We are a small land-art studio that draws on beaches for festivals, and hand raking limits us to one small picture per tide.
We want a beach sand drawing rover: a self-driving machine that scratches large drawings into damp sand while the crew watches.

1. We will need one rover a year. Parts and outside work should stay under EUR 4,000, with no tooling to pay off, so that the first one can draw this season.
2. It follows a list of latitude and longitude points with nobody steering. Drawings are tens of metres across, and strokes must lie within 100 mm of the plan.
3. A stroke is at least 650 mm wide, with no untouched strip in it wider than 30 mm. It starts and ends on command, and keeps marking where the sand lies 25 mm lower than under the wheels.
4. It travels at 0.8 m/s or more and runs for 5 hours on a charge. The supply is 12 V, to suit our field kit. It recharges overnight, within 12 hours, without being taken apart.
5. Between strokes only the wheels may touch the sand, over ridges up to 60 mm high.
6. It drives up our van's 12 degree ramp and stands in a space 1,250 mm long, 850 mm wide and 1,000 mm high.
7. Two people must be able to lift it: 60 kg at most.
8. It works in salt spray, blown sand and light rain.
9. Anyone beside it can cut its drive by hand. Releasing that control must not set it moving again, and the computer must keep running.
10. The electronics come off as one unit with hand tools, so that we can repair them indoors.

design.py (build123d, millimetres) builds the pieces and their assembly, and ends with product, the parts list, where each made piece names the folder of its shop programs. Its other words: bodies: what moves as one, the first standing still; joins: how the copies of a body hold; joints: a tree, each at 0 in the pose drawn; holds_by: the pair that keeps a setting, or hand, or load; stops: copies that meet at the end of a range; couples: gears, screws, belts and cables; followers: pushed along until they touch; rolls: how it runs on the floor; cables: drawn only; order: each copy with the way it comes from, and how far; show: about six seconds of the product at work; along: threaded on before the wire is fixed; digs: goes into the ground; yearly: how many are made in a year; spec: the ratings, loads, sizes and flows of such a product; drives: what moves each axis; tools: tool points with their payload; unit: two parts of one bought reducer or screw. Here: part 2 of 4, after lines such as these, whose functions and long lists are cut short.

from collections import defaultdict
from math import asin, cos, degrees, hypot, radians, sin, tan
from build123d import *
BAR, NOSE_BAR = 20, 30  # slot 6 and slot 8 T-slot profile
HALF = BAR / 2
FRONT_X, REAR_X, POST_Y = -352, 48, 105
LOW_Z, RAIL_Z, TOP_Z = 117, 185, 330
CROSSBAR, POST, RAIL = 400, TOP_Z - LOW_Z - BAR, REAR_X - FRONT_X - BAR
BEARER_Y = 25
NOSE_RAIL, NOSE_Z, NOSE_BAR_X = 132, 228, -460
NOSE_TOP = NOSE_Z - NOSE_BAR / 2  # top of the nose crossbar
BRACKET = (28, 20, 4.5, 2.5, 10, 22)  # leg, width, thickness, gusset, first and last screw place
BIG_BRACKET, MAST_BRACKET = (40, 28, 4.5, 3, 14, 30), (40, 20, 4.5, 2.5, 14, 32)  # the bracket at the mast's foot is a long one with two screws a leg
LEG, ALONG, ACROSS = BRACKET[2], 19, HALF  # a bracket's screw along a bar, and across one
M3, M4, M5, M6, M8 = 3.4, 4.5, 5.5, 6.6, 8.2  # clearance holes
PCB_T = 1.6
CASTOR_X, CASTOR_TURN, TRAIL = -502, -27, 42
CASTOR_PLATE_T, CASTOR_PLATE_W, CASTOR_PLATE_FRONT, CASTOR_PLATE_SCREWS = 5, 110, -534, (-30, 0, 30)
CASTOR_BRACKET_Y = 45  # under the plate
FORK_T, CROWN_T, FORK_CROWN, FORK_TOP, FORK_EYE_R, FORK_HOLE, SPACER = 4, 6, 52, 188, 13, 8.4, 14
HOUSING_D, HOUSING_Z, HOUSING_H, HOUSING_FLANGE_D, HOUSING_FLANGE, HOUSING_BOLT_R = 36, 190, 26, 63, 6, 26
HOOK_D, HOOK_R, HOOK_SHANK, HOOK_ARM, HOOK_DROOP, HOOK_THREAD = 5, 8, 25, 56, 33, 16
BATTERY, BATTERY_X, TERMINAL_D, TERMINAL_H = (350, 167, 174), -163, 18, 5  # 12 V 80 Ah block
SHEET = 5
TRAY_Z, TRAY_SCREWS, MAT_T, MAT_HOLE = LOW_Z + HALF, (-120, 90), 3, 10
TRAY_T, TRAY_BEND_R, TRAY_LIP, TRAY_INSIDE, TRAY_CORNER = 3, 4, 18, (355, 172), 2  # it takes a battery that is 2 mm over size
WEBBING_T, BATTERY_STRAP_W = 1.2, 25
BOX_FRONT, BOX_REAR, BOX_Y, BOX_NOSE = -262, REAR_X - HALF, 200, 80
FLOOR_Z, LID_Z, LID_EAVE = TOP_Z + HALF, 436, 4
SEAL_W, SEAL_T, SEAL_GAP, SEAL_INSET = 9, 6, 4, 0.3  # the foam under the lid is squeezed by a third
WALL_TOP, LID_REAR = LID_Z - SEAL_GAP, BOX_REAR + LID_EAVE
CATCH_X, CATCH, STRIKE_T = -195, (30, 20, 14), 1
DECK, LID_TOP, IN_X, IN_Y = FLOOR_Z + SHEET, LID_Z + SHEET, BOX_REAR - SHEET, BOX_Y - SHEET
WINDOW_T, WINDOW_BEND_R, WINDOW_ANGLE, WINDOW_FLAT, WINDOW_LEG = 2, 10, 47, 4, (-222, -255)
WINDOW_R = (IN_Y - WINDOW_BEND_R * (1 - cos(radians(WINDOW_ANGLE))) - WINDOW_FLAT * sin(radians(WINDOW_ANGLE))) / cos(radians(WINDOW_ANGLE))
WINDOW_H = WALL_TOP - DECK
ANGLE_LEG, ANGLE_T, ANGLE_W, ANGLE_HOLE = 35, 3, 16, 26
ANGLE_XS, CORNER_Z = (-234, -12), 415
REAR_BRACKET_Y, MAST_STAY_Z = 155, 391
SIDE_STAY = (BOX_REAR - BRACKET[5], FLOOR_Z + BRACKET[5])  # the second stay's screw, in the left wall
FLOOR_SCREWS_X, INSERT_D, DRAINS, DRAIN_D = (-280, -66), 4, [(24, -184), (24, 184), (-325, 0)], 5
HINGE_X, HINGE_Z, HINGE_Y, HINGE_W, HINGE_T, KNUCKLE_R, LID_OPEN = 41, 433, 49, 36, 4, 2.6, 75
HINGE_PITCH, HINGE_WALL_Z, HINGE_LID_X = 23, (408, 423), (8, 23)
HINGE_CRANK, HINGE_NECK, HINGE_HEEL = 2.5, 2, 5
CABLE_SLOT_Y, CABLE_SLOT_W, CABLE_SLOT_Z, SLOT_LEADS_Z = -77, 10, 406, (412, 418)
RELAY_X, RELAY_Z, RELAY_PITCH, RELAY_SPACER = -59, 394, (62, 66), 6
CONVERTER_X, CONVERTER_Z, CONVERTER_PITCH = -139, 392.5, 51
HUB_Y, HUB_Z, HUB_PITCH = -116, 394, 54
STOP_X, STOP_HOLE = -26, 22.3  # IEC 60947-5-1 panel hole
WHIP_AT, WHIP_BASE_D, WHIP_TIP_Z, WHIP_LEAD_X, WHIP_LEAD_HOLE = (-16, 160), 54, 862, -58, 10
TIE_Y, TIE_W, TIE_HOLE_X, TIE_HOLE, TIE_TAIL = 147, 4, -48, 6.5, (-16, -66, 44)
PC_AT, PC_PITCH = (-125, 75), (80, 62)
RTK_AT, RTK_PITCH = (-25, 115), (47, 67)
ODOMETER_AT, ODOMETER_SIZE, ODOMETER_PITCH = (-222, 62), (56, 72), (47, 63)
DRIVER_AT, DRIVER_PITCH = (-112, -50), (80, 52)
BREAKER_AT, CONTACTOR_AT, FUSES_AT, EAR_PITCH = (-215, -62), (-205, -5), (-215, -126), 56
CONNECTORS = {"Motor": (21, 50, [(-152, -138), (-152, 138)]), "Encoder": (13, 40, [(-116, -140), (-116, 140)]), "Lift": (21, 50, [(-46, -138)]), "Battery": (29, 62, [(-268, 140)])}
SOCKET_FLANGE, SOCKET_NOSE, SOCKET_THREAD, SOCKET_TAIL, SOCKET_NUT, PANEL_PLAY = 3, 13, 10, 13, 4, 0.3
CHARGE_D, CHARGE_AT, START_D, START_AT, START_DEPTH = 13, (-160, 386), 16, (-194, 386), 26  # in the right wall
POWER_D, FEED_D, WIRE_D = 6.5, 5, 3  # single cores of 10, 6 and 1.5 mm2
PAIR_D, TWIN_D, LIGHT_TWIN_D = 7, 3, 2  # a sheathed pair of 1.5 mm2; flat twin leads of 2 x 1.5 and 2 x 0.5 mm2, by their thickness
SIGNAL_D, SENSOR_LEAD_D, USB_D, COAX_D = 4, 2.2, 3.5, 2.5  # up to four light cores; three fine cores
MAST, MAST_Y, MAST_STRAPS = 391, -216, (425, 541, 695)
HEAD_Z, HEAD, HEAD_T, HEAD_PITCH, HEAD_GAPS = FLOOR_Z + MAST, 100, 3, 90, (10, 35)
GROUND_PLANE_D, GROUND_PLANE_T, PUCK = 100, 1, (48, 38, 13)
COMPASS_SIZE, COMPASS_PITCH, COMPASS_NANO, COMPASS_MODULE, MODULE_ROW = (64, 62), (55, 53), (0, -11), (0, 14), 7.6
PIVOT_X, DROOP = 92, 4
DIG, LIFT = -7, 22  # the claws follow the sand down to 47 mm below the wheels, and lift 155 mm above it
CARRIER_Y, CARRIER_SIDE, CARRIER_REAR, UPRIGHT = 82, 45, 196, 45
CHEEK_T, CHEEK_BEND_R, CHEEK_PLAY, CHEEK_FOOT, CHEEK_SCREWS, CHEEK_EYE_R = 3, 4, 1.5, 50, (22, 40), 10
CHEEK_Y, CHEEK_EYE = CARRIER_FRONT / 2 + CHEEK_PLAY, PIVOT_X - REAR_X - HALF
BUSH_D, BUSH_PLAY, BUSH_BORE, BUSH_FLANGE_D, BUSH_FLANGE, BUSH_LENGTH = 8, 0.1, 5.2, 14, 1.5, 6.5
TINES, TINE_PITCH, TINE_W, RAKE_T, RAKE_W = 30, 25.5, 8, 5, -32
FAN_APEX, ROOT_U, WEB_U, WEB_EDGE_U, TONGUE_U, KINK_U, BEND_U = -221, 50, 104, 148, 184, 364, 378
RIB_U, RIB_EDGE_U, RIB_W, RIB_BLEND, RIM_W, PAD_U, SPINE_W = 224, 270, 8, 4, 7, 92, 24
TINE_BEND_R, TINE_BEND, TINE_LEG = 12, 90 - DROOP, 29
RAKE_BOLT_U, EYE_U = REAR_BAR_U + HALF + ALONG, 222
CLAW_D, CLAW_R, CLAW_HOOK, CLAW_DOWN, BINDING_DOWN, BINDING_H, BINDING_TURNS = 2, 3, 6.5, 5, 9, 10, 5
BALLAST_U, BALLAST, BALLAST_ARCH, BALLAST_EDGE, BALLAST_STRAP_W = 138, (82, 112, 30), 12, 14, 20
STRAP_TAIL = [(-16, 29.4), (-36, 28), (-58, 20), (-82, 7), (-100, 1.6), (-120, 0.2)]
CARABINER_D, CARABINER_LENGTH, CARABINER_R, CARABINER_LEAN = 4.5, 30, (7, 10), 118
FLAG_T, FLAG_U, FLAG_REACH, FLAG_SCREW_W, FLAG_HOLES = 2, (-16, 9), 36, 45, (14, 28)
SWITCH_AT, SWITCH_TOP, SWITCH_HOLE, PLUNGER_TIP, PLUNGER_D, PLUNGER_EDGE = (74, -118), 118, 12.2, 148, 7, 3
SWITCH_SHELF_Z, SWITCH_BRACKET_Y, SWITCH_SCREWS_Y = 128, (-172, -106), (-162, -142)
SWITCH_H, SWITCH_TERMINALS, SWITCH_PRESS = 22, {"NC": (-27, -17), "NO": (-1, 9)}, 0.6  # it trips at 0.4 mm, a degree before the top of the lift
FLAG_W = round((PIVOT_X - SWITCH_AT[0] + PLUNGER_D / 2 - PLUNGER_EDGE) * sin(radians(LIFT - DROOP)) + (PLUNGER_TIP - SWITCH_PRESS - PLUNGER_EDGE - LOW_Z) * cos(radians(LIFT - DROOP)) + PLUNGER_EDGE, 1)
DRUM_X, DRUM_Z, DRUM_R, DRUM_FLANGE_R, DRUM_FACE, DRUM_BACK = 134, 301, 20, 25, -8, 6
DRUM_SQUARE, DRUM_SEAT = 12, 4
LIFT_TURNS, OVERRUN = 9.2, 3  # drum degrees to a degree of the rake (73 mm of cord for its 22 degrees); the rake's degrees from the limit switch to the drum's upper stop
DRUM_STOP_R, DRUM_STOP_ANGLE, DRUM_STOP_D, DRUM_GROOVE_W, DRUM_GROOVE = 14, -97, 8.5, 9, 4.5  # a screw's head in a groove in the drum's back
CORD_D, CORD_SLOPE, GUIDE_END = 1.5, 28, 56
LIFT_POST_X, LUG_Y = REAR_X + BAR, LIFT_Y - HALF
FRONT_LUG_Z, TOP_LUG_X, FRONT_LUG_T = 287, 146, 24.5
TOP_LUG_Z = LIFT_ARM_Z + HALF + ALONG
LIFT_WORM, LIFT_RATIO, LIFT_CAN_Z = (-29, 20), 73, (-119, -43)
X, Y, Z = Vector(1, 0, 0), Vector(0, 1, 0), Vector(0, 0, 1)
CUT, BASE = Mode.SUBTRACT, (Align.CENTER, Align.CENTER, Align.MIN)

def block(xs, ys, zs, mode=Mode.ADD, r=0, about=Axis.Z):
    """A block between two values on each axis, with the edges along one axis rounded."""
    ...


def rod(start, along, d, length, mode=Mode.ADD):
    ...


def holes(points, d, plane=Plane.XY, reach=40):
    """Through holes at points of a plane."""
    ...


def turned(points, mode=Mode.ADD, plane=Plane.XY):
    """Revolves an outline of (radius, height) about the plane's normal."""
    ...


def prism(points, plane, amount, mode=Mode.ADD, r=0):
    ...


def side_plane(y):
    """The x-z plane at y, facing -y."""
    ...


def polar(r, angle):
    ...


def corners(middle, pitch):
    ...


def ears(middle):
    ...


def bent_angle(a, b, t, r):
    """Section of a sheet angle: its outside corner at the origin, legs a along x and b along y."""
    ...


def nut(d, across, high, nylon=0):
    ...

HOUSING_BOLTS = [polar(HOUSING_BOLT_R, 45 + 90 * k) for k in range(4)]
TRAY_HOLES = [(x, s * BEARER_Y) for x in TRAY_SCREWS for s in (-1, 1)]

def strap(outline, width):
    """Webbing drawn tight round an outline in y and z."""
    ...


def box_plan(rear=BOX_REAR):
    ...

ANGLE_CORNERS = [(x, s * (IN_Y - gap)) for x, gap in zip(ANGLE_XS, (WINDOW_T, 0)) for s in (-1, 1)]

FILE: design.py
FLOOR_ANGLE_HOLES = [(x, y - ANGLE_HOLE * y / abs(y)) for x, y in ANGLE_CORNERS]
FLOOR_SCREWS = [(x, s * POST_Y) for x in FLOOR_SCREWS_X for s in (-1, 1)]
STANDOFF_HOLES = corners(PC_AT, PC_PITCH) + corners(RTK_AT, RTK_PITCH) + corners(ODOMETER_AT, ODOMETER_PITCH) + corners(DRIVER_AT, DRIVER_PITCH)
EAR_HOLES = ears(BREAKER_AT) + ears(CONTACTOR_AT) + ears(FUSES_AT)


def make_floor():
    with BuildPart() as part:
        extrude(box_plan(), SHEET, dir=Z)
        holes(FLOOR_ANGLE_HOLES + EAR_HOLES, M4)
        holes(FLOOR_SCREWS, M5)
        holes(STANDOFF_HOLES, INSERT_D)
        for d, _, places in CONNECTORS.values():
            holes(places, d + PANEL_PLAY)
        holes(DRAINS, DRAIN_D)
    return part.part


WALL_ANGLE_HOLES = [(x, DECK + ANGLE_HOLE) for x in ANGLE_XS] + [(IN_X - ANGLE_HOLE, CORNER_Z)]
RELAY_HOLES = corners((RELAY_X, RELAY_Z), RELAY_PITCH)
CONVERTER_HOLES = [(CONVERTER_X, CONVERTER_Z + s * CONVERTER_PITCH / 2) for s in (-1, 1)]


def side_wall(screws, *fittings):
    """Flat, in the frame's x and z."""
    with BuildPart() as part:
        block((BOX_FRONT, BOX_REAR), (DECK, WALL_TOP), (0, SHEET))
        holes(screws, M4)
        for at, d in fittings:
            holes([at], d + PANEL_PLAY)
    return part.part


def make_left_wall():
    return side_wall(WALL_ANGLE_HOLES + RELAY_HOLES + CONVERTER_HOLES, (SIDE_STAY, 5))


def make_right_wall():
    return side_wall(WALL_ANGLE_HOLES, (CHARGE_AT, CHARGE_D), (START_AT, START_D))


HINGE_YS = [s * HINGE_Y + k * HINGE_PITCH / 2 for s in (-1, 1) for k in (-1, 1)]
HUB_HOLES = [(HUB_Y, HUB_Z + s * HUB_PITCH / 2) for s in (-1, 1)]


MAST_STAY_Y = MAST_Y + HALF + BRACKET[5]


def cable_slot():
    with BuildSketch() as outline:
        with Locations((CABLE_SLOT_Y, WALL_TOP)):
            SlotOverall(2 * (WALL_TOP - CABLE_SLOT_Z), CABLE_SLOT_W, rotation=90)
            Rectangle(2 * CABLE_SLOT_W, WALL_TOP, align=(Align.CENTER, Align.MIN), mode=CUT)
    return outline.sketch


def make_slot_seal():
    """Slit from the side to each of its two holes, and pushed down into the rear wall's slot; in the frame's y and z."""
    with BuildPart() as part:
        extrude(cable_slot(), SHEET, dir=Z)
        for z, d in zip(SLOT_LEADS_Z, (MAST_LEAD_D, COAX_D)):
            holes([(CABLE_SLOT_Y, z)], d + 0.1)
    return part.part


def make_rear_wall():
    """Flat, in the frame's y and z."""
    with BuildPart() as part:
        with BuildSketch():
            with Locations((0, DECK)):
                Rectangle(2 * IN_Y, WALL_TOP - DECK, align=(Align.CENTER, Align.MIN))
            add(cable_slot(), mode=CUT)
            with Locations((-HINGE_Y, WALL_TOP), (HINGE_Y, WALL_TOP)):
                Rectangle(HINGE_W + 0.4, 2 * HINGE_CRANK, mode=CUT)
        extrude(amount=SHEET)
        holes([(y, z) for y in HINGE_YS for z in HINGE_WALL_Z], M3)
        holes([(s * (IN_Y - ANGLE_HOLE), CORNER_Z) for s in (-1, 1)] + HUB_HOLES, M4)
        holes([(s * REAR_BRACKET_Y, FLOOR_Z + BRACKET[5]) for s in (-1, 1)] + [(MAST_STAY_Y, MAST_STAY_Z)], M5)
    return part.part


def make_lid_seal():
    """Foam strip on the top of the walls and the window, at its free height; it is skived under the hinges' necks and the aerial's tie."""
    with BuildPart() as part:
        with BuildSketch():
            offset(box_plan(), -SEAL_INSET, kind=Kind.INTERSECTION)
            offset(box_plan(), -SEAL_INSET - SEAL_W, kind=Kind.INTERSECTION, mode=CUT)
        extrude(amount=SEAL_T)
        for y, wide, taken in ((-HINGE_Y, HINGE_W, HINGE_NECK), (HINGE_Y, HINGE_W, HINGE_NECK), (TIE_Y, TIE_W, 1)):
            block((IN_X - SEAL_W, BOX_REAR), (y - wide / 2, y + wide / 2), ((SEAL_GAP - taken) * SEAL_T / SEAL_GAP, SEAL_T), CUT)
    return part.part


def make_catch():
    """Its back lies on a wall at y = 0, and its two poles end at z = 0."""
    long, deep, high = CATCH
    with BuildPart() as part:
        block((-long / 2, long / 2), (0, deep), (STRIKE_T - SEAL_GAP - high, STRIKE_T - SEAL_GAP - 0.5), r=2)
        for y in (deep - 10, deep - 3):
            block((3 - long / 2, long / 2 - 3), (y - 1, y + 1), (-SEAL_GAP, 0))
    return part.part


def make_strike():
    with BuildPart() as part:
        block((-CATCH[0] / 2, CATCH[0] / 2), (CATCH[1] - 14, CATCH[1] + 6), (0, STRIKE_T), r=2)
    return part.part


def make_drain_plug():
    """Porous: water seeps out, and sand stays out; z = 0 is the floor's underside."""
    r = DRAIN_D / 2 + 0.1
    with BuildPart() as part:
        turned([(0, -2), (r + 2, -2), (r + 2, 0), (r, 0), (r, SHEET - 0.5), (r - 0.5, SHEET), (0, SHEET)])
    return part.part


def make_tie_seal():
    """It is squeezed into the lid's hole round the aerial's tie, and drawn at its free size."""
    with BuildPart() as part:
        Cylinder(TIE_HOLE / 2 + 0.3, SHEET, align=BASE)
        block((0, 1), (-TIE_W / 2, TIE_W / 2), (0, SHEET), CUT)
    return part.part


def make_lid():
    with BuildPart() as part:
        extrude(box_plan(LID_REAR), SHEET, dir=Z)
        holes([(x, y) for x in HINGE_LID_X for y in HINGE_YS], M3)
        holes([(STOP_X, 0)], STOP_HOLE)
        holes([(TIE_HOLE_X, TIE_Y)], TIE_HOLE)
        holes([(WHIP_LEAD_X, WHIP_AT[1])], WHIP_LEAD_HOLE)
    return part.part


def make_window():
    """In the frame's x and y."""
    with BuildPart() as part:
        with BuildSketch():
            with BuildLine():
                ends = []
                for inset in (0, WINDOW_T):
                    leg = Line((WINDOW_LEG[0], inset - IN_Y), (WINDOW_LEG[1], inset - IN_Y))
                    bend = JernArc(leg @ 1, leg % 1, WINDOW_BEND_R - inset, -WINDOW_ANGLE)
                    flat = Line(bend @ 1, bend @ 1 + bend % 1 * WINDOW_FLAT)
                    JernArc(flat @ 1, flat % 1, WINDOW_R - inset, WINDOW_ANGLE - 90)
                    ends.append(leg @ 0)
                Line(*ends)
                mirror(about=Plane.XZ)
            make_face()
        extrude(amount=WINDOW_H, dir=Z)
        holes([(ANGLE_XS[0], ANGLE_HOLE)], M4, Plane.XZ, BOX_Y)
    return part.part


def make_box_angle():
    """Legs along x and y, sawn along z."""
    with BuildPart() as part:
        prism([(0, 0), (ANGLE_LEG, 0), (ANGLE_LEG, ANGLE_T), (ANGLE_T, ANGLE_T), (ANGLE_T, ANGLE_LEG), (0, ANGLE_LEG)], Plane.XY.offset(-ANGLE_W / 2), ANGLE_W)
        holes([(ANGLE_HOLE, 0)], M4, Plane.XZ)
        holes([(ANGLE_HOLE, 0)], M4, Plane.YZ)
    return part.part


WALL_LEAF_HOLES = [(s * HINGE_PITCH / 2, z - HINGE_Z) for s in (-1, 1) for z in HINGE_WALL_Z]
LID_LEAF_HOLES = [(x - HINGE_X, s * HINGE_PITCH / 2) for s in (-1, 1) for x in HINGE_LID_X]


def make_wall_leaf():
    """The origin is on the pin, which runs along y. The leaf is cranked through its notch in the wall, and the tongue under the pin is the lid's stop."""
    face, back, top, half = IN_X - HINGE_X, BOX_REAR - HINGE_X, WALL_TOP - HINGE_Z, HINGE_W / 2
    with BuildPart() as part:
        block((face - HINGE_T, face), (-half, half), (HINGE_WALL_Z[0] - 6 - HINGE_Z, top))
        block((face, back), (-half, half), (top - HINGE_CRANK, top))
        block((back, 0), (-half, half), (-HINGE_HEEL, -KNUCKLE_R - 0.2))
        for s in (-1, 1):
            block((back, 0), (s * half / 2, s * half), (-HINGE_HEEL, top))
            rod((0, s * half / 2, 0), Y * s, 2 * KNUCKLE_R, half / 2)
        rod((0, -half, 0), Y, 2.4, HINGE_W)
        holes(WALL_LEAF_HOLES, 3, Plane.YZ)
    return part.part


def make_lid_leaf():
    """The heel on its knuckle meets the other leaf's tongue when the lid is open."""
    face, half, heel = LID_Z - HINGE_Z, HINGE_W / 4 - 0.1, polar(HINGE_HEEL, LID_OPEN - 90)
    with BuildPart() as part:
        block((HINGE_LID_X[0] - 6 - HINGE_X, IN_X - HINGE_T - 1 - HINGE_X), (-HINGE_W / 2, HINGE_W / 2), (face - HINGE_T, face))
        block((HINGE_LID_X[1] - HINGE_X, BOX_REAR - HINGE_X), (-HINGE_W / 2, HINGE_W / 2), (face - HINGE_NECK, face))
        prism([(BOX_REAR - HINGE_X, face), (BOX_REAR - HINGE_X, face - HINGE_NECK), (0, 0), heel, polar(HINGE_HEEL, LID_OPEN - 75), (LID_REAR - HINGE_X, face)], side_plane(half), 2 * half)
        rod((0, -half, 0), Y, 2 * KNUCKLE_R, 2 * half)
        rod((0, -half, 0), Y, 2.44, 2 * half, CUT)
        holes(LID_LEAF_HOLES, 3)
    return part.part


def make_start_button():
    """z = 0 is the wall's outer face; its cap has its stroke as sold and is drawn still."""
    r = START_D / 2
    with BuildPart() as part:
        turned([(0, -START_DEPTH), (r - 1, -START_DEPTH), (r - 1, -16), (r, -16), (r, 0), (r + 2, 0), (r + 2, 1), (r, 2), (r - 2, 2), (r - 2, 3.5), (0, 3.5)])
    return part.part


def make_stop_collar():
    with BuildPart() as part:
        turned([(0, -16), (11, -16), (11, 0), (14.5, 0), (14.5, 2.5), (13.5, 3.5), (13.5, 16), (0, 16)])
    return part.part


def make_stop_head():
    with BuildPart() as part:
        turned([(0, 0), (15, 0), (16, 10), (20, 11.5), (20, 15), (16, 17.5), (0, 18.5)])
        fillet(part.edges().filter_by(GeomType.CIRCLE).group_by(Axis.Z)[-2], 1.5)
    return part.part


def make_stop_block():
    """Hangs below z = 0."""
    with BuildPart() as part:
        rod((0, 0, 0), -Z, 30, 14)
        block((-15, 15), (-19, 19), (-44, -14), r=2)
        rod((0, 0, 0), -Z, 22, 13, CUT)
    return part.part


WHIP_CONE = [(WHIP_BASE_D / 2, 0), (WHIP_BASE_D / 2, 6), (WHIP_BASE_D / 2 - 5, 8), (7.5, 29)]


def make_whip_antenna():
    tip = WHIP_TIP_Z - LID_TOP
    with BuildPart() as part:
        turned([(0, 0), *WHIP_CONE, (6, 31), (6, 52), (5, 53), (5, 56), (6, 57), (6, 118), (5.2, 120), (5.2, tip - 68), (3.6, tip - 58), (3, tip - 2), (2, tip), (0, tip)])
    return part.part


def make_antenna_tie():
    """In the frame's x; it runs through the lid, round its rear edge and over the aerial's cone, and its tail stands out."""
    off = WHIP_AT[1] - TIE_Y - TIE_W / 2
    (r0, z0), (r1, z1) = WHIP_CONE[2:]
    crest = z0 + (z1 - z0) * (r0 - off) / (r0 - r1)
    loop = [(TIE_HOLE_X + 1, -SHEET), (LID_REAR, -SHEET), (LID_REAR, 0.3), (WHIP_AT[0] + WHIP_BASE_D / 2 - 2, 6.5), (WHIP_AT[0] + 7, crest), (WHIP_AT[0] - 7, crest), (WHIP_AT[0] - WHIP_BASE_D / 2 + 2, 6.5), (TIE_HOLE_X + 1, 0.5)]
    with BuildPart() as part:
        with BuildSketch(Plane.XZ):
            Polygon(*loop, align=None)
            offset(amount=1)
            Polygon(*loop, align=None, mode=CUT)
        extrude(amount=TIE_W / 2, both=True)
        block((WHIP_AT[0] - 3, WHIP_AT[0] + 3), (-4, 2), (crest + 0.5, crest + 5))
        rod((WHIP_AT[0], -1.5, crest + 3), TIE_TAIL, 3, Vector(TIE_TAIL).length)
    return part.part


# ---------------------------------------------------------------- bought electronics
def make_computer():
    with BuildPart() as part:
        block((-44, 44), (-35, 35), (0, PCB_T), r=3)
        block((-24, 16), (-20, 20), (PCB_T, 6))
        for k in range(7):  # heat sink
            block((-24, 16), (-19.5 + 6.2 * k, -17.7 + 6.2 * k), (6, 16))
        for y in (-17, 0, 17):  # USB sockets
            block((30, 45), (y - 7, y + 7), (PCB_T, 9))
        block((33, 45), (11, 23), (3.28, 7.72), CUT)  # its springs close a little on a plug
        block((-45, -28), (-8, 8), (PCB_T, 14))
        block((-10, 4), (-34, -26), (PCB_T, 8))
        holes(corners((0, 0), PC_PITCH), 3.2)
    return part.part


def make_wifi_adapter():
    with BuildPart() as part:
        block((0, 16), (-7.5, 7.5), (-3.5, 3.5), r=1.5, about=Axis.X)
        block((-12, 0), (-6, 6), (-2.25, 2.25))  # USB type A plug
    return part.part


def make_rtk_receiver():
    with BuildPart() as part:
        block((-27.5, 27.5), (-37.5, 37.5), (0, PCB_T), r=2)
        block((-18, -2), (-6, 6), (PCB_T, 4.2))
        block((3, 21), (-14, 14), (PCB_T, 5.5))
        for at in RTK_SOCKETS[:2]:
            rod((*at, PCB_T), Z, 8, 14)
        block((-6, 6), (RTK_SOCKETS[2][1] - 4, RTK_SOCKETS[2][1] + 4), (PCB_T, PCB_T + 14))
        holes(corners((0, 0), RTK_PITCH), 3.2)
    return part.part


RTK_SOCKETS = [(12, -24), (-10, 26), (0, -33)]  # satellite aerial, UHF aerial, USB
DRIVER_TERMINALS = {"M1": (-30, -16), "B+": (-30, -5), "B-": (-30, 5), "M2": (-30, 16), "USB": (34, 0)}


def make_motor_driver():
    with BuildPart() as part:
        block((-45, 45), (-32, 32), (0, 4), r=2)
        block((-36, -24), (-22, 22), (4, 22))
        block((28, 40), (-14, 14), (4, 22))
        for k in range(8):
            block((-20, 24), (-31 + 8.5 * k, -28.5 + 8.5 * k), (4, 20 if k in (0, 1, 6, 7) else 9))
        for x in (-8, 12):
            rod((x, 0, 4), Z, 14, 21)
        holes(corners((0, 0), DRIVER_PITCH), 3.2)
    return part.part


EAR_T, UNIT_H, COVER_H = 3, 22, 8


def eared_unit(width, terminals):
    """A moulded case on two ears. Its terminals lie under a snap-on cover, which has a hole for each lead."""
    with BuildPart() as part:
        block((-EAR_PITCH / 2 - 6, EAR_PITCH / 2 + 6), (-7, 7), (0, EAR_T), r=4)
        block((-20, 20), (-width / 2, width / 2), (0, UNIT_H), r=3)
        block((-19.5, 19.5), (0.5 - width / 2, width / 2 - 0.5), (UNIT_H, UNIT_H + COVER_H), r=3)
        for x, y, d in terminals.values():
            rod((x, y, UNIT_H), Z, d + 1, COVER_H, CUT)
        holes(ears((0, 0)), M4)
    return part.part


# place, and the lead that ends there
BREAKER_STUDS = {"in": (-12, 0, POWER_D), "out": (12, -4, POWER_D), "tap": (12, 5, FEED_D)}
CONTACTOR_STUDS = {"in": (-12, -11, POWER_D), "out": (12, -11, POWER_D), "tap": (3, -11, FEED_D), "coil minus": (-15, 2, WIRE_D), "coil": (-15, 12, WIRE_D), "held": (6, 12, WIRE_D), "hold": (14, 12, WIRE_D),
                   "start coil": (-9, 12, WIRE_D), "start hold": (14, 6, WIRE_D), "signal": (0, 2, SIGNAL_D)}
FUSE_STUDS = {"minus in": (-13, 16, POWER_D), "minus out": (12, 16, POWER_D), "coil minus": (-3, 16, WIRE_D), "live": (-6, 3, FEED_D), "switched": (12, 3, FEED_D),
              "charge": (-14, -6, PAIR_D), "converter": (-6, -16, PAIR_D), "coil": (3, -7, WIRE_D), "lift": (13, -14, PAIR_D)}


def make_breaker():
    with BuildPart() as part:
        add(eared_unit(26, BREAKER_STUDS))
        block((-3, 3), (-8, 2), (UNIT_H, UNIT_H + COVER_H + 9), r=1)  # its lever, on
    return part.part


def make_contactor():
    return eared_unit(36, CONTACTOR_STUDS)


def make_fuse_box():
    return eared_unit(46, FUSE_STUDS)


def make_relay_board():
    with BuildPart() as part:
        block((-36, 36), (-37.5, 37.5), (0, PCB_T), r=2)
        for k in range(4):
            block((-25.5 + 13 * k, -13.5 + 13 * k), (-8, 12), (PCB_T, 17))
        block((-24, 24), (-24, -14), (PCB_T, 12))
        block((-7, 7), (17, 29), (PCB_T, 12))
        holes(corners((0, 0), RELAY_PITCH), M4)
    return part.part


def make_converter():
    with BuildPart() as part:
        block((-8, 8), (-CONVERTER_PITCH / 2 - 6, CONVERTER_PITCH / 2 + 6), (0, EAR_T), r=4)
        block((-23, 23), (-17, 17), (0, 20), r=2)
        for x in range(-18, 19, 6):
            block((x - 1, x + 1), (-17, 17), (17, 20), CUT)
        holes([(0, s * CONVERTER_PITCH / 2) for s in (-1, 1)], M4)
    return part.part


HUB_PORTS = [(x, y) for y in (-8, 8) for x in (-24, -8, 8, 24)]


def make_usb_hub():
    with BuildPart() as part:
        block((-8, 8), (-HUB_PITCH / 2 - 6, HUB_PITCH / 2 + 6), (0, EAR_T), r=4)
        block((-33, 33), (-18, 18), (0, 20), r=2)
        for x, y in HUB_PORTS:
            block((x - 6.5, x + 6.5), (y - 3, y + 3), (20, 26))
        holes([(0, s * HUB_PITCH / 2) for s in (-1, 1)], M4)
    return part.part


def board(size, pitch):
    with BuildPart() as part:
        Box(*size, PCB_T, align=BASE)
        holes(corners((0, 0), pitch), 3.2)
    return part.part


def make_odometer_board():
    return board(ODOMETER_SIZE, ODOMETER_PITCH)


def make_compass_board():
    return board(COMPASS_SIZE, COMPASS_PITCH)


NANO_USB = (23, 0, 6)


def make_nano():
    """On its two pin rows, with the USB socket toward +x."""
    with BuildPart() as part:
        for y in (-7.62, 7.62):
            block((-19, 19), (y - 1.25, y + 1.25), (0, 2.5))
        block((-21.5, 21.5), (-9, 9), (2.5, 2.5 + PCB_T))
        block((14, NANO_USB[0]), (-4, 4), (2.5 + PCB_T, 8))
        block((-3.5, 3.5), (-3.5, 3.5), (2.5 + PCB_T, 5.2))
    return part.part


def make_orientation_module():
    with BuildPart() as part:
        for y, half in ((-MODULE_ROW, 7.6), (MODULE_ROW, 5.1)):  # rows of six and four pins
            block((-half, half), (y - 1.25, y + 1.25), (0, 2.5))
        block((-13.5, 13.5), (-10, 10), (2.5, 2.5 + PCB_T))
        block((-2.6, 2.6), (-1.9, 1.9), (2.5 + PCB_T, 5.2))
    return part.part


# ================================================================ mast head
def head_plate(*drilled):
    with BuildPart() as part:
        block((-HEAD / 2, HEAD / 2), (-HEAD / 2, HEAD / 2), (0, HEAD_T), r=3)
        holes(corners((0, 0), (HEAD_PITCH, HEAD_PITCH)), M3)
        for points, d in drilled:
            holes(points, d)
    return part.part


def make_head_base():
    return head_plate(([(0, 0), (HALF + ALONG, 0)], M5))


def make_head_shelf():
    return head_plate((corners((0, 0), COMPASS_PITCH), M3))


def make_head_roof():
    return head_plate()


def make_ground_plane():
    with BuildPart() as part:
        Cylinder(GROUND_PLANE_D / 2, GROUND_PLANE_T, align=BASE)
    return part.part


def make_satellite_antenna():
    with BuildPart() as part:
        block((-PUCK[0] / 2, PUCK[0] / 2), (-PUCK[1] / 2, PUCK[1] / 2), (0, PUCK[2]), r=10)
        fillet(part.edges().group_by(Axis.Z)[-1], 7)
        rod((PUCK[0] / 2 - 4, 0, 3.5), X, 5, 8)
    return part.part


MAST_LEAD_D, MAST_LEAD_X = 3.5, 2.5


def make_mast_strap():
    """Hook-and-loop tape round the mast and the two leads on its inner face."""
    with BuildPart() as part:
        with BuildSketch():
            Polygon((-HALF, -HALF), (HALF, -HALF), (HALF, HALF), (5, HALF + MAST_LEAD_D + 0.4), (-5, HALF + MAST_LEAD_D + 0.4), (-HALF, HALF), align=None)
            inside = faces()[0]
            offset(amount=1.8)
            add(inside, mode=CUT)
        extrude(amount=6, both=True)
    return part.part


# ================================================================ rake
TINE_YS = [(k - (TINES - 1) / 2) * TINE_PITCH for k in range(TINES)]
FAN_Y = TINE_YS[-1]


def fan(u, y, out=0):
    """Where the tine that ends at y passes u; out is measured from its middle, toward +y."""
    return u, y * (u - FAN_APEX) / (KINK_U - FAN_APEX) + out


def both_sides(half):
    return half + [(u, -y) for u, y in reversed(half)]


def cross_rib():
    with BuildSketch() as outline:
        with BuildLine():
            for u in (-RIB_W / 2, RIB_W / 2):
                end = fan(RIB_EDGE_U + u, FAN_Y, TINE_W / 2)
                ThreePointArc(end, (RIB_U + u, 0), (end[0], -end[1]))
            for s in (-1, 1):
                Line(*[fan(RIB_EDGE_U + u, s * FAN_Y, s * TINE_W / 2) for u in (-RIB_W / 2, RIB_W / 2)])
        make_face()
    return outline.sketch


WEB = [fan(ROOT_U, FAN_Y, TINE_W / 2), fan(WEB_EDGE_U, FAN_Y, TINE_W / 2), fan(WEB_U, 6.5 * TINE_PITCH)]
RAKE_BOLTS = [(RAKE_BOLT_U, -CARRIER_Y), (RAKE_BOLT_U, CARRIER_Y), (EYE_U - ALONG, 0)]
STRAP_SLOT_Y = BALLAST[1] / 2 + WEBBING_T / 2


def rake_plan(end):
    """The fan, with its tines running out straight to u = end."""
    with BuildSketch() as outline:
        Polygon(*both_sides(WEB + [fan(WEB_U, 4.5 * TINE_PITCH), fan(TONGUE_U, 4.5 * TINE_PITCH), fan(TONGUE_U, TINE_PITCH / 2), fan(RIB_U, TINE_PITCH / 2)])[::-1], align=None)
        for y in TINE_YS:
            Polygon(fan(ROOT_U, y, -TINE_W / 2), (KINK_U, y - TINE_W / 2), (end, y - TINE_W / 2), (end, y + TINE_W / 2), (KINK_U, y + TINE_W / 2), fan(ROOT_U, y, TINE_W / 2), align=None)
        add(rib := cross_rib())
        fillet([v for v in outline.vertices() if rib.distance_to(v) < 0.01 and abs(v.Y) < fan(v.X, FAN_Y)[1]], RIB_BLEND)  # the slots between the tines end round at the cross rib
        with Locations(RAKE_BOLTS):
            Circle(M5 / 2, mode=CUT)
        with Locations((BALLAST_U, -STRAP_SLOT_Y), (BALLAST_U, STRAP_SLOT_Y)):
            SlotOverall(BALLAST_STRAP_W + 6, RAKE_T, mode=CUT)
    return outline.sketch


# On the outer face of a tine where its bend ends: x points out of that face and z up the leg.
TINE_END = Plane((BEND_U + (TINE_BEND_R + RAKE_T) * sin(radians(TINE_BEND)), 0, (TINE_BEND_R + RAKE_T) * cos(radians(TINE_BEND)) - TINE_BEND_R),
                 x_dir=(sin(radians(TINE_BEND)), 0, cos(radians(TINE_BEND))), z_dir=(-cos(radians(TINE_BEND)), 0, sin(radians(TINE_BEND))))

def make_rake():
    """z = 0 is the fan's underside."""
    with BuildPart() as part:
        extrude(rake_plan(BEND_U), RAKE_T, dir=Z)
        with BuildPart(mode=Mode.PRIVATE) as tip:
            with BuildSketch(Plane.XZ):
                with BuildLine():
                    bends = [JernArc((BEND_U, z), (1, 0), TINE_BEND_R + z, -TINE_BEND) for z in (0, RAKE_T)]
                    leg = bends[0] % 1 * TINE_LEG
                    Polyline(bends[0] @ 1, bends[0] @ 1 + leg, bends[1] @ 1 + leg, bends[1] @ 1)
                    Line((BEND_U, 0), (BEND_U, RAKE_T))
                make_face()
            extrude(amount=TINE_W / 2, both=True)
            rod(TINE_END.from_local_coords((0, 0, -CLAW_DOWN)), -TINE_END.x_dir, CLAW_D + 0.1, RAKE_T, CUT)
        with Locations([(0, y, 0) for y in TINE_YS]):
            add(tip.part)
    return part.part


def make_rake_rib():
    """The raised rim of the web, the spine and the cross rib; a moulded leaf rake has them in one with its fan."""
    pad = CARRIER_Y + 14
    with BuildPart() as part:
        with BuildSketch():
            Polygon(*both_sides(WEB + [(WEB_U, CARRIER_Y - 14), (PAD_U, CARRIER_Y - 20), (PAD_U, SPINE_W / 2), (RIB_U, SPINE_W / 2)])[::-1], align=None)
            for s in (-1, 1):
                panel = [(ROOT_U + RIM_W, pad), fan(ROOT_U + RIM_W, FAN_Y, TINE_W / 2 - RIM_W - 1), fan(WEB_EDGE_U - 3.6 * RIM_W, FAN_Y, TINE_W / 2 - RIM_W - 1), (WEB_U - RIM_W, pad)]
                Polygon(*[(u, s * y) for u, y in panel][::-s], align=None, mode=CUT)
            add(cross_rib())
            with Locations(RAKE_BOLTS):
                Circle(M5 / 2, mode=CUT)
        extrude(amount=RAKE_T, dir=Z)
    return part.part


RAKE_FRAME = Location((PIVOT_X, 0, LOW_Z), (0, DROOP, 0))
TINE_FRAME = RAKE_FRAME * Pos(0, 0, RAKE_W) * TINE_END.location
CLAW_LENGTH = round(TINE_FRAME.position.Z - CLAW_DOWN, 1)
CLAW_OFF = 2.2  # from the tine's face to the middle of the wire, which stands off by its bend


def make_claw():
    """Its hook lies along -x and goes through the tine; its point goes down."""
    with BuildPart() as part:
        with BuildLine(Plane.XZ):
            FilletPolyline((-CLAW_HOOK, 0), (0, 0), (0, -CLAW_LENGTH), radius=CLAW_R)
        with BuildSketch(Plane.YZ.offset(-CLAW_HOOK)):
            Circle(CLAW_D / 2)
        sweep()
    return part.part


def make_binding():
    """Turns of coated wire round a tine and its claw; drawn as one ribbed sleeve."""
    reach, half, wire = CLAW_OFF + CLAW_D / 2, TINE_W / 2, 1.4
    hull = [(-RAKE_T, -half), (0, -half), (reach, -0.7), (reach, 0.7), (0, half), (-RAKE_T, half)]
    crest = BINDING_H / (1.5 * BINDING_TURNS - 0.5)
    with BuildPart() as part:
        for planes, thick, high in (([Plane.XY], wire / 2, BINDING_H), ([Plane.XY.offset(-1.5 * crest * k) for k in range(BINDING_TURNS)], wire, crest)):
            with BuildSketch(*planes):
                Polygon(*hull, align=None)
                offset(amount=thick)
                Polygon(*hull, align=None, mode=CUT)
            extrude(amount=-high)
    return part.part


def ballast_section(hollow):
    half, high = BALLAST[1] / 2, BALLAST[2]
    with BuildSketch() as outline:
        with BuildLine():
            ThreePointArc((half, BALLAST_EDGE), (0, high), (-half, BALLAST_EDGE))
            if hollow:
                Polyline((half, BALLAST_EDGE), (half, 0), (half - 12, 0))
                Polyline((-half, BALLAST_EDGE), (-half, 0), (12 - half, 0))
                ThreePointArc((half - 12, 0), (0, BALLAST_ARCH), (12 - half, 0))
            else:
                Polyline((half, BALLAST_EDGE), (half, -RAKE_T), (-half, -RAKE_T), (-half, BALLAST_EDGE))
        make_face()
        fillet([v for v in outline.vertices() if abs(v.Y - BALLAST_EDGE) < 0.1], 9)
    return outline.sketch


def make_ballast():
    """A curved diving weight with two belt slots."""
    with BuildPart() as part:
        extrude(Plane.YZ * ballast_section(True), BALLAST[0] / 2, both=True)
        for end in (0, -1):
            fillet([e for e in part.faces().sort_by(Axis.X)[end].edges() if e.center().Z > 2 and (abs(e.center().Y) > 1 or e.center().Z > BALLAST_ARCH + 1)], 5)
        for s in (-1, 1):
            block((-27, 27), (s * 15, s * 22), (0, BALLAST[2]), CUT, r=3)
        block((-27, 27), (-18, 18), (BALLAST[2] - 4, BALLAST[2]), CUT)
    return part.part


def make_ballast_strap():
    """Its loose end leaves the buckle and lies down on the fan."""
    with BuildPart() as part:
        add(strap(ballast_section(False), BALLAST_STRAP_W))
        with BuildSketch(Plane.YZ):
            with BuildLine():
                sides = [Spline([(y, z + rise) for y, z in STRAP_TAIL]) for rise in (0, WEBBING_T + 0.2)]
                for end in (0, 1):
                    Line(sides[0] @ end, sides[1] @ end)
            make_face()
        extrude(amount=BALLAST_STRAP_W / 2 - 0.5, both=True)
    return part.part


CARABINER_TAPER = degrees(asin((CARABINER_R[1] - CARABINER_R[0]) / CARABINER_LENGTH))
GATE_ENDS = [Vector(x, 0) + Vector(*polar(r, 270 - CARABINER_TAPER)) for x, r in zip((0, CARABINER_LENGTH), CARABINER_R)]


def make_carabiner():
    """In x and y: the small end is round the origin, the wide end along x, and the gate's side is open."""
    with BuildPart() as part:
        with BuildLine() as path:
            small = CenterArc((0, 0), CARABINER_R[0], 270 - CARABINER_TAPER, 2 * CARABINER_TAPER - 180)
            wide = CenterArc((CARABINER_LENGTH, 0), CARABINER_R[1], 90 + CARABINER_TAPER, -180 - 2 * CARABINER_TAPER)
            Line(small @ 1, wide @ 0)
        with BuildSketch(Plane(small @ 0, z_dir=small % 0)):
            Circle(CARABINER_D / 2)
        sweep(path=path.wire())
    return part.part


def make_gate():
    with BuildPart() as part:
        rod(GATE_ENDS[0], GATE_ENDS[1] - GATE_ENDS[0], CARABINER_D, (GATE_ENDS[1] - GATE_ENDS[0]).length)
    return part.part


def make_cheek():
    """Its foot lies along x on the crossbar, and its eye stands out along y; z is across."""
    with BuildPart() as part:
        extrude(bent_angle(CHEEK_FOOT, CHEEK_EYE + CHEEK_EYE_R, CHEEK_T, CHEEK_BEND_R), CHEEK_EYE_R, both=True)
        fillet(part.edges().filter_by(Axis.X).group_by(Axis.Y)[-1], CHEEK_EYE_R - 2)
        holes([(x, 0) for x in CHEEK_SCREWS], M5, Plane.XZ)
        holes([(CHEEK_EYE, 0)], BUSH_D, Plane.YZ)
    return part.part


def make_pivot_bush():
    r, bore = (BUSH_D - BUSH_PLAY) / 2, BUSH_BORE / 2
    with BuildPart() as part:
        turned([(bore, 0), (BUSH_FLANGE_D / 2, 0), (BUSH_FLANGE_D / 2, BUSH_FLANGE), (r, BUSH_FLANGE), (r, BUSH_LENGTH - 0.3), (r - 0.3, BUSH_LENGTH), (bore, BUSH_LENGTH)])
    return part.part


FLAG_RISE = FLAG_SCREW_W - FLAG_W + 8


def make_flag():
    """Its blade lies along x and its tab along y; z is the rake's -u. The plunger meets the blade's face from 11 to 9 mm ahead of the pivot."""
    with BuildPart() as part:
        extrude(Plane.XY.offset(-FLAG_U[1]) * bent_angle(FLAG_REACH, FLAG_RISE, FLAG_T, FLAG_T), FLAG_U[1] - FLAG_U[0], dir=Z)
        holes([(FLAG_SCREW_W - FLAG_W, 0)], M5, Plane.YZ)
        holes([(x, 0) for x in FLAG_HOLES], M4, Plane.XZ)
    return part.part


SHELF_TOP, SHELF_FROM, SHELF_HOLE = SWITCH_SHELF_Z + FLAG_T, SWITCH_AT[1] - 14, SWITCH_AT[0] - REAR_X - HALF
SHELF_REACH, SHELF_DROP = SHELF_HOLE + 11, SHELF_TOP - LOW_Z + HALF


def make_switch_bracket():
    """Its shelf lies along x, its leg along y (downward in the frame); z is the frame's y."""
    with BuildPart() as part:
        extrude(Plane.XY.offset(SWITCH_BRACKET_Y[0]) * bent_angle(SHELF_REACH, SHELF_DROP, FLAG_T, FLAG_T), SWITCH_BRACKET_Y[1] - SWITCH_BRACKET_Y[0], dir=Z)
        block((-1, SHELF_REACH), (-1, 2 * FLAG_T + 1), (SWITCH_BRACKET_Y[0], SHELF_FROM), CUT)
        holes([(SHELF_TOP - LOW_Z, y) for y in SWITCH_SCREWS_Y], M5, Plane.YZ)
        holes([(SHELF_HOLE, SWITCH_AT[1])], SWITCH_HOLE, Plane.XZ)
    return part.part


def make_limit_switch():
    """z = 0 is the top of its case. Its NC and its NO contact have two terminals each, and no common one."""
    with BuildPart() as part:
        block((-8.7, 8.7), (-32, 17), (-SWITCH_H, 0), r=2)
        rod((0, 0, 0), Z, 12, 19)
        rod((0, 0, 19), -Z, PLUNGER_D + 0.1, 30, CUT)
        holes([(y, -6) for y in (-26, 12)], 4.2, Plane.YZ)
        for y in (*SWITCH_TERMINALS["NC"], *SWITCH_TERMINALS["NO"]):
            rod((0, y, -SWITCH_H), -Z, 7, 3)
    return part.part


def make_plunger():
    """z = 0 is its tip."""
    with BuildPart() as part:
        rod((0, 0, 0), -Z, PLUNGER_D, 35)
        fillet(part.edges().sort_by(Axis.Z)[-1], PLUNGER_EDGE)
    return part.part


# ================================================================ rake lift; the origin is on the drum's axis, in the cord's plane
CORD_WAY = Vector(cos(radians(CORD_SLOPE)), 0, -sin(radians(CORD_SLOPE)))
CORD_START = Vector(sin(radians(CORD_SLOPE)), 0, cos(radians(CORD_SLOPE))) * (DRUM_R + CORD_D / 2)
LIFT_SOCKET, LIFT_PLUG = (22, 36, 72), (-60, LIFT_WORM[1], LIFT_CAN_Z[1])
DRUM_STOP = Vector(DRUM_STOP_R * cos(radians(DRUM_STOP_ANGLE)), DRUM_BACK + 1, DRUM_STOP_R * sin(radians(DRUM_STOP_ANGLE)))  # one of the screws of the gear's cover, changed for a cap screw


def make_lift_case():
    front, top, low = (LIFT_POST_X - DRUM_X, FRONT_LUG_Z - DRUM_Z), (TOP_LUG_X - DRUM_X, TOP_LUG_Z - DRUM_Z), (36, -44)
    wx, wy = LIFT_WORM
    with BuildPart() as part:
        rod((0, DRUM_BACK + 1, 0), Y, 68, 26)
        rod((0, -3, 0), Y, 62, 11)
        rod((wx, wy, LIFT_CAN_Z[1]), Z, 24, 76)
        block((wx - 25, wx + 25), (wy - 17, wy + 17), (LIFT_CAN_Z[1], LIFT_CAN_Z[1] + 12), r=9)
        block((wx - 22, wx), (wy - 13, wy + 10), (LIFT_CAN_Z[1] + 5, 26), r=5, about=Axis.Y)
        for (x, z), ys, root in ((front, (LUG_Y - FRONT_LUG_T, LUG_Y), 11), (top, (10, LUG_Y), 20), (low, (4, 32), 19)):
            way = Vector(x, z).normalized()
            across = Vector(-way.Y, way.X)
            web = [way * 24 + across * root, Vector(x, z) + across * 6.5, Vector(x, z) - across * 6.5, way * 24 - across * root]
            prism([(p.X, p.Y) for p in web], side_plane(min(ys[1], 32)), min(ys[1], 32) - ys[0])
            rod((x, ys[0], z), Y, 14, ys[1] - ys[0])
        block((LIFT_SOCKET[0] - 6, LIFT_SOCKET[0] + 6), (LIFT_SOCKET[1] - 12, LIFT_SOCKET[1] + 6), (18, LIFT_SOCKET[2]), r=2)
        block((LIFT_PLUG[0] - 6, wx - 20), (wy - 7, wy + 7), (LIFT_PLUG[2], LIFT_PLUG[2] + 10), r=2)
        rod(CORD_START + CORD_WAY * 16, CORD_WAY, 12, GUIDE_END - 16)
        rod((-4, 2, 29), (-1, 0, 0.16), 11, 48)  # the window's second cable guide, left empty
        rod((0, -10, 0), Y, 2 * DRUM_FLANGE_R + 2, 11 + DRUM_BACK, CUT)
        rod(CORD_START, CORD_WAY, 5, GUIDE_END + 1, CUT)
        rod((0, wy - 7, 0), Y, 50, 14, CUT)
        rod((0, 0, 0), Y, 10.1, 31, CUT)
        rod((wx, wy, LIFT_CAN_Z[1]), Z, 11, 66, CUT)
        holes([front, low], M5, Plane.XZ, 60)
        rod((top[0], LUG_Y, top[1]), -Y, 5, 10, CUT)
        rod(DRUM_STOP, Y, 5, 7, CUT)
    return part.part


def make_lift_can():
    """Along z, with z = 0 at the gear case."""
    length = LIFT_CAN_Z[1] - LIFT_CAN_Z[0]
    with BuildPart() as part:
        turned([(0, 0), (24, 0), (24, 6 - length), (20, -length), (11, -length - 2), (9, -length - 13), (0, -length - 14)])
        block((-25, 25), (-17, 17), (-length - 14, 0), Mode.INTERSECT)
        turned([(0, 0), (15, 0), (15, 5 - length), (4.05, 5 - length), (4.05, -length - 8), (0, -length - 8)], CUT)
    return part.part


def make_lift_armature():
    length = LIFT_CAN_Z[1] - LIFT_CAN_Z[0]
    with BuildPart() as part:
        turned([(0, 64), (5.4, 64), (5.4, 24), (4, 24), (4, -4), (7, -4), (7, -16), (14, -20), (14, 12 - length), (4, 8 - length), (4, -length - 7), (0, -length - 7)])
    return part.part


def make_lift_output():
    """Along z, which is the frame's -y."""
    wy = LIFT_WORM[1]
    with BuildPart() as part:
        turned([(0, -30.5), (5, -30.5), (5, -wy - 6), (23.3, -wy - 6), (23.3, 6 - wy), (5, 6 - wy), (5, -DRUM_BACK - 0.8), (9, -DRUM_BACK - 0.8), (9, -DRUM_BACK), (0, -DRUM_BACK)])
        block((-DRUM_SQUARE / 2 + 0.1, DRUM_SQUARE / 2 - 0.1), (-DRUM_SQUARE / 2 + 0.1, DRUM_SQUARE / 2 - 0.1), (-DRUM_BACK, DRUM_SEAT - 0.5), r=1.8)
        rod((0, 0, DRUM_SEAT), -Z, 4, 12, CUT)
    return part.part


def make_drum():
    """The ends of the groove in its back meet the stop screw, so the cord can neither run out and wind on backwards nor haul the rake too high."""
    face, back, play = -DRUM_FACE, -DRUM_BACK, degrees((DRUM_GROOVE_W - DRUM_STOP_D) / 2 / DRUM_STOP_R)
    with BuildPart() as part:
        turned([(0, back), (DRUM_FLANGE_R, back), (DRUM_FLANGE_R, back + 2), (DRUM_R, back + 2.5), (DRUM_R, face - 4.5), (DRUM_FLANGE_R, face - 4), (DRUM_FLANGE_R, face), (13.5, face), (13.5, face - 1.5), (11, face - 1.5),
                (11, face), (9, face), (9, DRUM_SEAT), (0, DRUM_SEAT)])
        with BuildSketch(Plane.XY.offset(face)):
            with PolarLocations(18.5, 12):
                RectangleRounded(5.5, 6.5, 1)
        extrude(amount=-2.5, mode=CUT)
        block((-DRUM_SQUARE / 2, DRUM_SQUARE / 2), (-DRUM_SQUARE / 2, DRUM_SQUARE / 2), (back, face), CUT, r=1.5)
        rod((DRUM_R - 3, 0, face), -Z, 4.5, face + 2, CUT)  # seat of the cord's nipple
        block((DRUM_R - 3, DRUM_FLANGE_R), (-1, 1), (-2, face), CUT)
        with BuildSketch(Plane.XY.offset(back)):
            with BuildLine():
                groove = CenterArc((0, 0), DRUM_STOP_R, DRUM_STOP_ANGLE - (LIFT + OVERRUN) * LIFT_TURNS + play, (LIFT + OVERRUN - DIG) * LIFT_TURNS - 2 * play)
            SlotArc(groove, DRUM_GROOVE_W)
        extrude(amount=DRUM_GROOVE, dir=Z, mode=CUT)
    return part.part


# ================================================================ where each copy sits, and the order in which it goes in
PLACES, BODIES, JOINS = defaultdict(list), defaultdict(list), []


class Bench:
    """One assembly, laid out in its own frame. Each call places copies and notes their step."""

    def __init__(self, name, body="frame", frame=Location()):
        self.name, self.body, self.frame, self.steps = name, body, frame, []
        self.then = None  # a second move out, where the first ends between other pieces

    def point(self, at):
        return (self.frame * Pos(Vector(at))).position

    def way(self, way):
        return [round(v, 6) for v in (self.point(way) - self.frame.position).normalized()]

    def place(self, piece, at=(0, 0, 0), z=Z, x=None, body=None):
        x = x or (Y if abs(Vector(z).X) > 0.9 else X)
        PLACES[piece].append(self.frame * Plane(Vector(at), x_dir=x, z_dir=z).location)
        BODIES[body or self.body].append(copy := f"{piece}-{len(PLACES[piece])}")
        return copy

    def put(self, copies, way=Z, travel=30, **words):
        if self.then and not words:
            words = {"path": [[v * travel for v in self.way(way)], [v * self.then.length for v in self.way(self.then)]]}
        self.steps.append({"put": copies, **(words or {"from": self.way(way), "travel": travel})})

    def add(self, piece, at=(0, 0, 0), z=Z, x=None, way=None, travel=30, body=None, **words):
        self.put([copy := self.place(piece, at, z, x, body)], way or z, travel, **words)
        return copy

    def fit(self, other, way, travel):
        self.steps.append({"group": other.name, "steps": other.steps})
        self.put(["@" + other.name], way, travel)

    def bar(self, piece, start, along, way, x=None, side=BAR, travel=40):
        """A profile, whose slot nuts are slid in before it is fitted."""
        bar = Bench("", self.body, self.frame)
        copy = bar.add(piece, start, along, x)
        bar.name, bar.along, bar.nut, bar.nuts = f"{copy} with nuts", along, f"Slot nut {6 if side == BAR else 8}", []
        bar.put(bar.nuts, along, CROSSBAR + BAR)
        self.fit(bar, way, travel)
        return bar

    def slot_screw(self, bar, at, out, grip, screw="Cap screw M5x10", washer=None):
        """A screw through grip mm of work into a nut in the bar's slot."""
        at = Vector(at)
        world = bar.frame.inverse() * self.frame
        local = (world * Pos(at)).position
        bar.nuts.append(bar.place(bar.nut, local, (world * Pos(at + out)).position - local, bar.along))
        return self.screw(screw, at + out * grip, out, washer)

    def screw(self, screw, at, out, washer=None, body=None):
        at = Vector(at)
        if washer:
            self.add(washer, at, out, travel=8, body=body)
            at += out * WASHERS[washer][2]
        return self.add(screw, at, out, travel=float(screw.rpartition("x")[2]) + (BIG_BRACKET[0] - LEG if self.then else 1), body=body)

    def bolt(self, screw, at, out, grip, nut, washer=None, under=None):
        """A screw through grip mm of work, with a nut behind."""
        self.screw(screw, at, out, washer)
        self.screw_on(nut, Vector(at) - out * grip, -out, under)

    def screw_on(self, nut, at, out, washer=None, travel=12):
        if washer:
            self.add(washer, at, out, travel=travel)
        return self.add(nut, Vector(at) + out * (WASHERS[washer][2] if washer else 0), out, travel=travel)

    def bracket(self, corner, a, b, on_a=None, on_b=None, piece="Corner bracket", way=None):
        """A bracket with its legs along a and b; on_a, on_b: the bar under that leg, and the screw's place."""
        corner = Vector(corner)
        if on_a and on_b and on_a[1] == on_b[1] == ALONG:
            piece = "Tabbed bracket"
        copy = self.add(piece, corner, b, a, way=way or a + b, travel=12)
        for place, bar, along, out in sorted([(on[1], on[0], along, out) for on, along, out in ((on_a, a, b), (on_b, b, a)) if on], key=lambda leg: leg[0]):
            self.slot_screw(bar, corner + along * place, out, LEG, "Cap screw M5x10" if bar.nut.endswith("6") else "Cap screw M5x12")
        return copy


WASHERS = {
    "Washer M3": (3.2, 7, 0.5), "Washer M5": (5.3, 10, 1), "Washer M10": (10.5, 20, 2), "Wide washer M4": (4.3, 12, 1), "Drum washer": (4.3, 15, 1), "Heavy washer M8": (8.4, 23, 4),
    "Wide washer M3": (3.2, 9, 0.8), "Heavy washer M5": (5.3, 15, 2),
    "Spring washer M4": (4.2, 7.6, 0.9), "Spring washer M5": (5.2, 9.2, 1.2), "Spring washer M6": (6.2, 11.8, 1.6), "Spring washer M8": (8.2, 14.8, 2),
}
SIDES = {"left": -1, "right": 1}
rover = Bench("rover")


# ---------------------------------------------------------------- frame
def crossbar(x, z, way):
    return rover.bar("Crossbar", (x, -CROSSBAR / 2, z), Y, way)


low_front, low_rear = crossbar(FRONT_X, LOW_Z, Z), crossbar(REAR_X, LOW_Z, Z)
bearers, front_posts, rear_posts, rails, nose_rails = {}, {}, {}, {}, {}
for s in (-1, 1):
    bearers[s] = rover.bar("Rail", (FRONT_X + HALF, s * BEARER_Y, LOW_Z), X, Z)
    for end, x, inward in ((low_front, FRONT_X + HALF, X), (low_rear, REAR_X - HALF, -X)):
        rover.bracket((x, s * (BEARER_Y + HALF), LOW_Z), Y * s, inward, (end, ALONG), (bearers[s], ALONG))
tray = rover.add("Battery tray", (BATTERY_X, 0, TRAY_Z))
for x, y in TRAY_HOLES:
    rover.slot_screw(bearers[1 if y > 0 else -1], (BATTERY_X + x, y, TRAY_Z), Z, TRAY_T, "Button screw M5x8")
for s in (-1, 1):
    for posts, end, x, side in ((front_posts, low_front, FRONT_X, s), (rear_posts, low_rear, REAR_X, -s)):
        posts[s] = rover.bar("Post", (x, s * POST_Y, LOW_Z + HALF), Z, Z)
        rover.bracket((x, s * POST_Y + side * HALF, LOW_Z + HALF), Y * side, Z, (end, ALONG), (posts[s], ALONG))
    rails[s] = rover.bar("Rail", (FRONT_X + HALF, s * POST_Y, RAIL_Z), X, Y * s)
    rover.bracket((FRONT_X + HALF, s * POST_Y, RAIL_Z + HALF), X, Z, (rails[s], ALONG), (front_posts[s], ALONG))
    rover.bracket((REAR_X - HALF, s * POST_Y, RAIL_Z - HALF), -X, -Z, (rails[s], ALONG), (rear_posts[s], ALONG))
top_front, top_rear, top_rails = rover.bar("Top crossbar", (FRONT_X, -CROSSBAR / 2, TOP_Z), Y, Z), crossbar(REAR_X, TOP_Z, Z), {}
for s in (-1, 1):
    for end, post, x in ((top_front, front_posts[s], FRONT_X), (top_rear, rear_posts[s], REAR_X)):
        rover.then = X * (60 if x > 0 else -60)
        rover.bracket((x, s * (POST_Y - HALF), TOP_Z - HALF), Y * -s, -Z, (end, ALONG), (post, ALONG))
    rover.then = None
    root = Vector(FRONT_X - HALF, s * POST_Y, NOSE_Z)
    for out in (Z, -Z):
        rover.bracket(root + out * NOSE_BAR / 2, -X, out, on_b=(front_posts[s], ALONG))
    nose_rails[s] = rover.bar("Nose rail", root, -X, -X, side=NOSE_BAR)
    for out in (Z, -Z):
        rover.slot_screw(nose_rails[s], root + out * NOSE_BAR / 2 - X * ALONG, out, LEG, "Cap screw M5x12")
for s in (-1, 1):  # the battery is lowered in between these rails, through 360 mm: their front ends have no brackets, and the rear ones lie outboard
    top_rails[s] = rover.bar("Top rail", (FRONT_X + HALF, s * POST_Y, TOP_Z), X, Z)
    rover.screw("Cap screw M5x35", (FRONT_X - HALF, s * POST_Y, TOP_Z), -X, "Washer M5")
    rover.then = Z * 60
    rover.bracket((REAR_X - HALF, s * (POST_Y + HALF), TOP_Z), Y * s, -X, (top_rear, ALONG), (top_rails[s], ALONG))
    rover.then = None
nose = Bench("nose crossbar")
nose_bar = nose.bar("Crossbar", (NOSE_BAR_X, -CROSSBAR / 2, NOSE_TOP - HALF), Y, -Z)
NOSE_CORNERS = [(s, X * way, Vector(NOSE_BAR_X + way * HALF, s * POST_Y, NOSE_TOP), along) for s in (-1, 1) for way, along in ((1, ALONG), (-1, ALONG - 3))]
for _, way, corner, _ in NOSE_CORNERS:
    nose.bracket(corner, way, -Z, on_b=(nose_bar, ACROSS))
for s in (-1, 1):  # they bear the castor's plate ahead of the crossbar
    nose.bracket((NOSE_BAR_X - HALF, s * CASTOR_BRACKET_Y, NOSE_TOP), -X, -Z, on_b=(nose_bar, ACROSS))
rover.fit(nose, -Z, 40)
for s, way, corner, along in NOSE_CORNERS:
    rover.slot_screw(nose_rails[s], corner + way * along, -Z, LEG, "Cap screw M5x12")

HOOK_CORNER = Vector(FRONT_X - HALF - NOSE_RAIL + 4, -POST_Y, NOSE_Z + NOSE_BAR / 2)
rover.bracket(HOOK_CORNER, X, Z, (nose_rails[-1], BIG_BRACKET[5]), piece="Large bracket")
HOOK_AT, HOOK_WAY = HOOK_CORNER + Vector(-5, 0, BIG_BRACKET[5]), Vector(0, -cos(radians(HOOK_DROOP)), -sin(radians(HOOK_DROOP)))
hook = Bench("nose hook")
hook.add("Nose hook", HOOK_AT, X.cross(HOOK_WAY), X)
hook.add("Thin nut M5", HOOK_AT + X * (5 + LEG), X, way=-X, travel=15)
JOINS.append([hook.add("Hook cap", HOOK_AT + X * (HOOK_SHANK + HOOK_R) + HOOK_WAY * (HOOK_ARM - 18), HOOK_WAY, X, travel=20), "Nose hook-1", "press"])
rover.fit(hook, X, 15)
rover.screw_on("Thin nut M5", HOOK_AT + X * 5, -X)


# ---------------------------------------------------------------- castor
def bearing(bench, size, at, axis, way, inner, outer, seat):
    rings = [bench.place(f"Bearing {size} inner", at, axis, body=inner), bench.place(f"Bearing {size} outer", at, axis, body=outer)]
    bench.put(rings, way, 10)
    JOINS.append([rings[1], seat, "press"])


castor = Bench("castor", frame=Pos(CASTOR_X, 0, 0))
housing = castor.add("Swivel housing", (0, 0, HOUSING_Z))
bearing(castor, "6001", (0, 0, HOUSING_Z), Z, -Z, "castor fork", "frame", housing)
castor.add("Swivel spacer", (0, 0, HOUSING_Z + 8), body="castor fork")
bearing(castor, "6001", (0, 0, HOUSING_Z + HOUSING_H - 8), Z, Z, "castor fork", "frame", housing)
castor.add("Castor plate", (0, 0, NOSE_TOP))
for at in HOUSING_BOLTS:
    castor.screw("Button screw M5x10", (*at, NOSE_TOP + CASTOR_PLATE_T), Z)
CASTOR_FRAME = Location((CASTOR_X, 0, 0), (0, 0, CASTOR_TURN))
fork = Bench("fork", "castor fork", CASTOR_FRAME)
crown = fork.add("Fork crown", (0, 0, FORK_TOP - CROWN_T))
JOINS.append([fork.add("Stem", (0, 0, HOUSING_Z)), crown, "weld"])  # TIG, from below only, into the foot's bevel
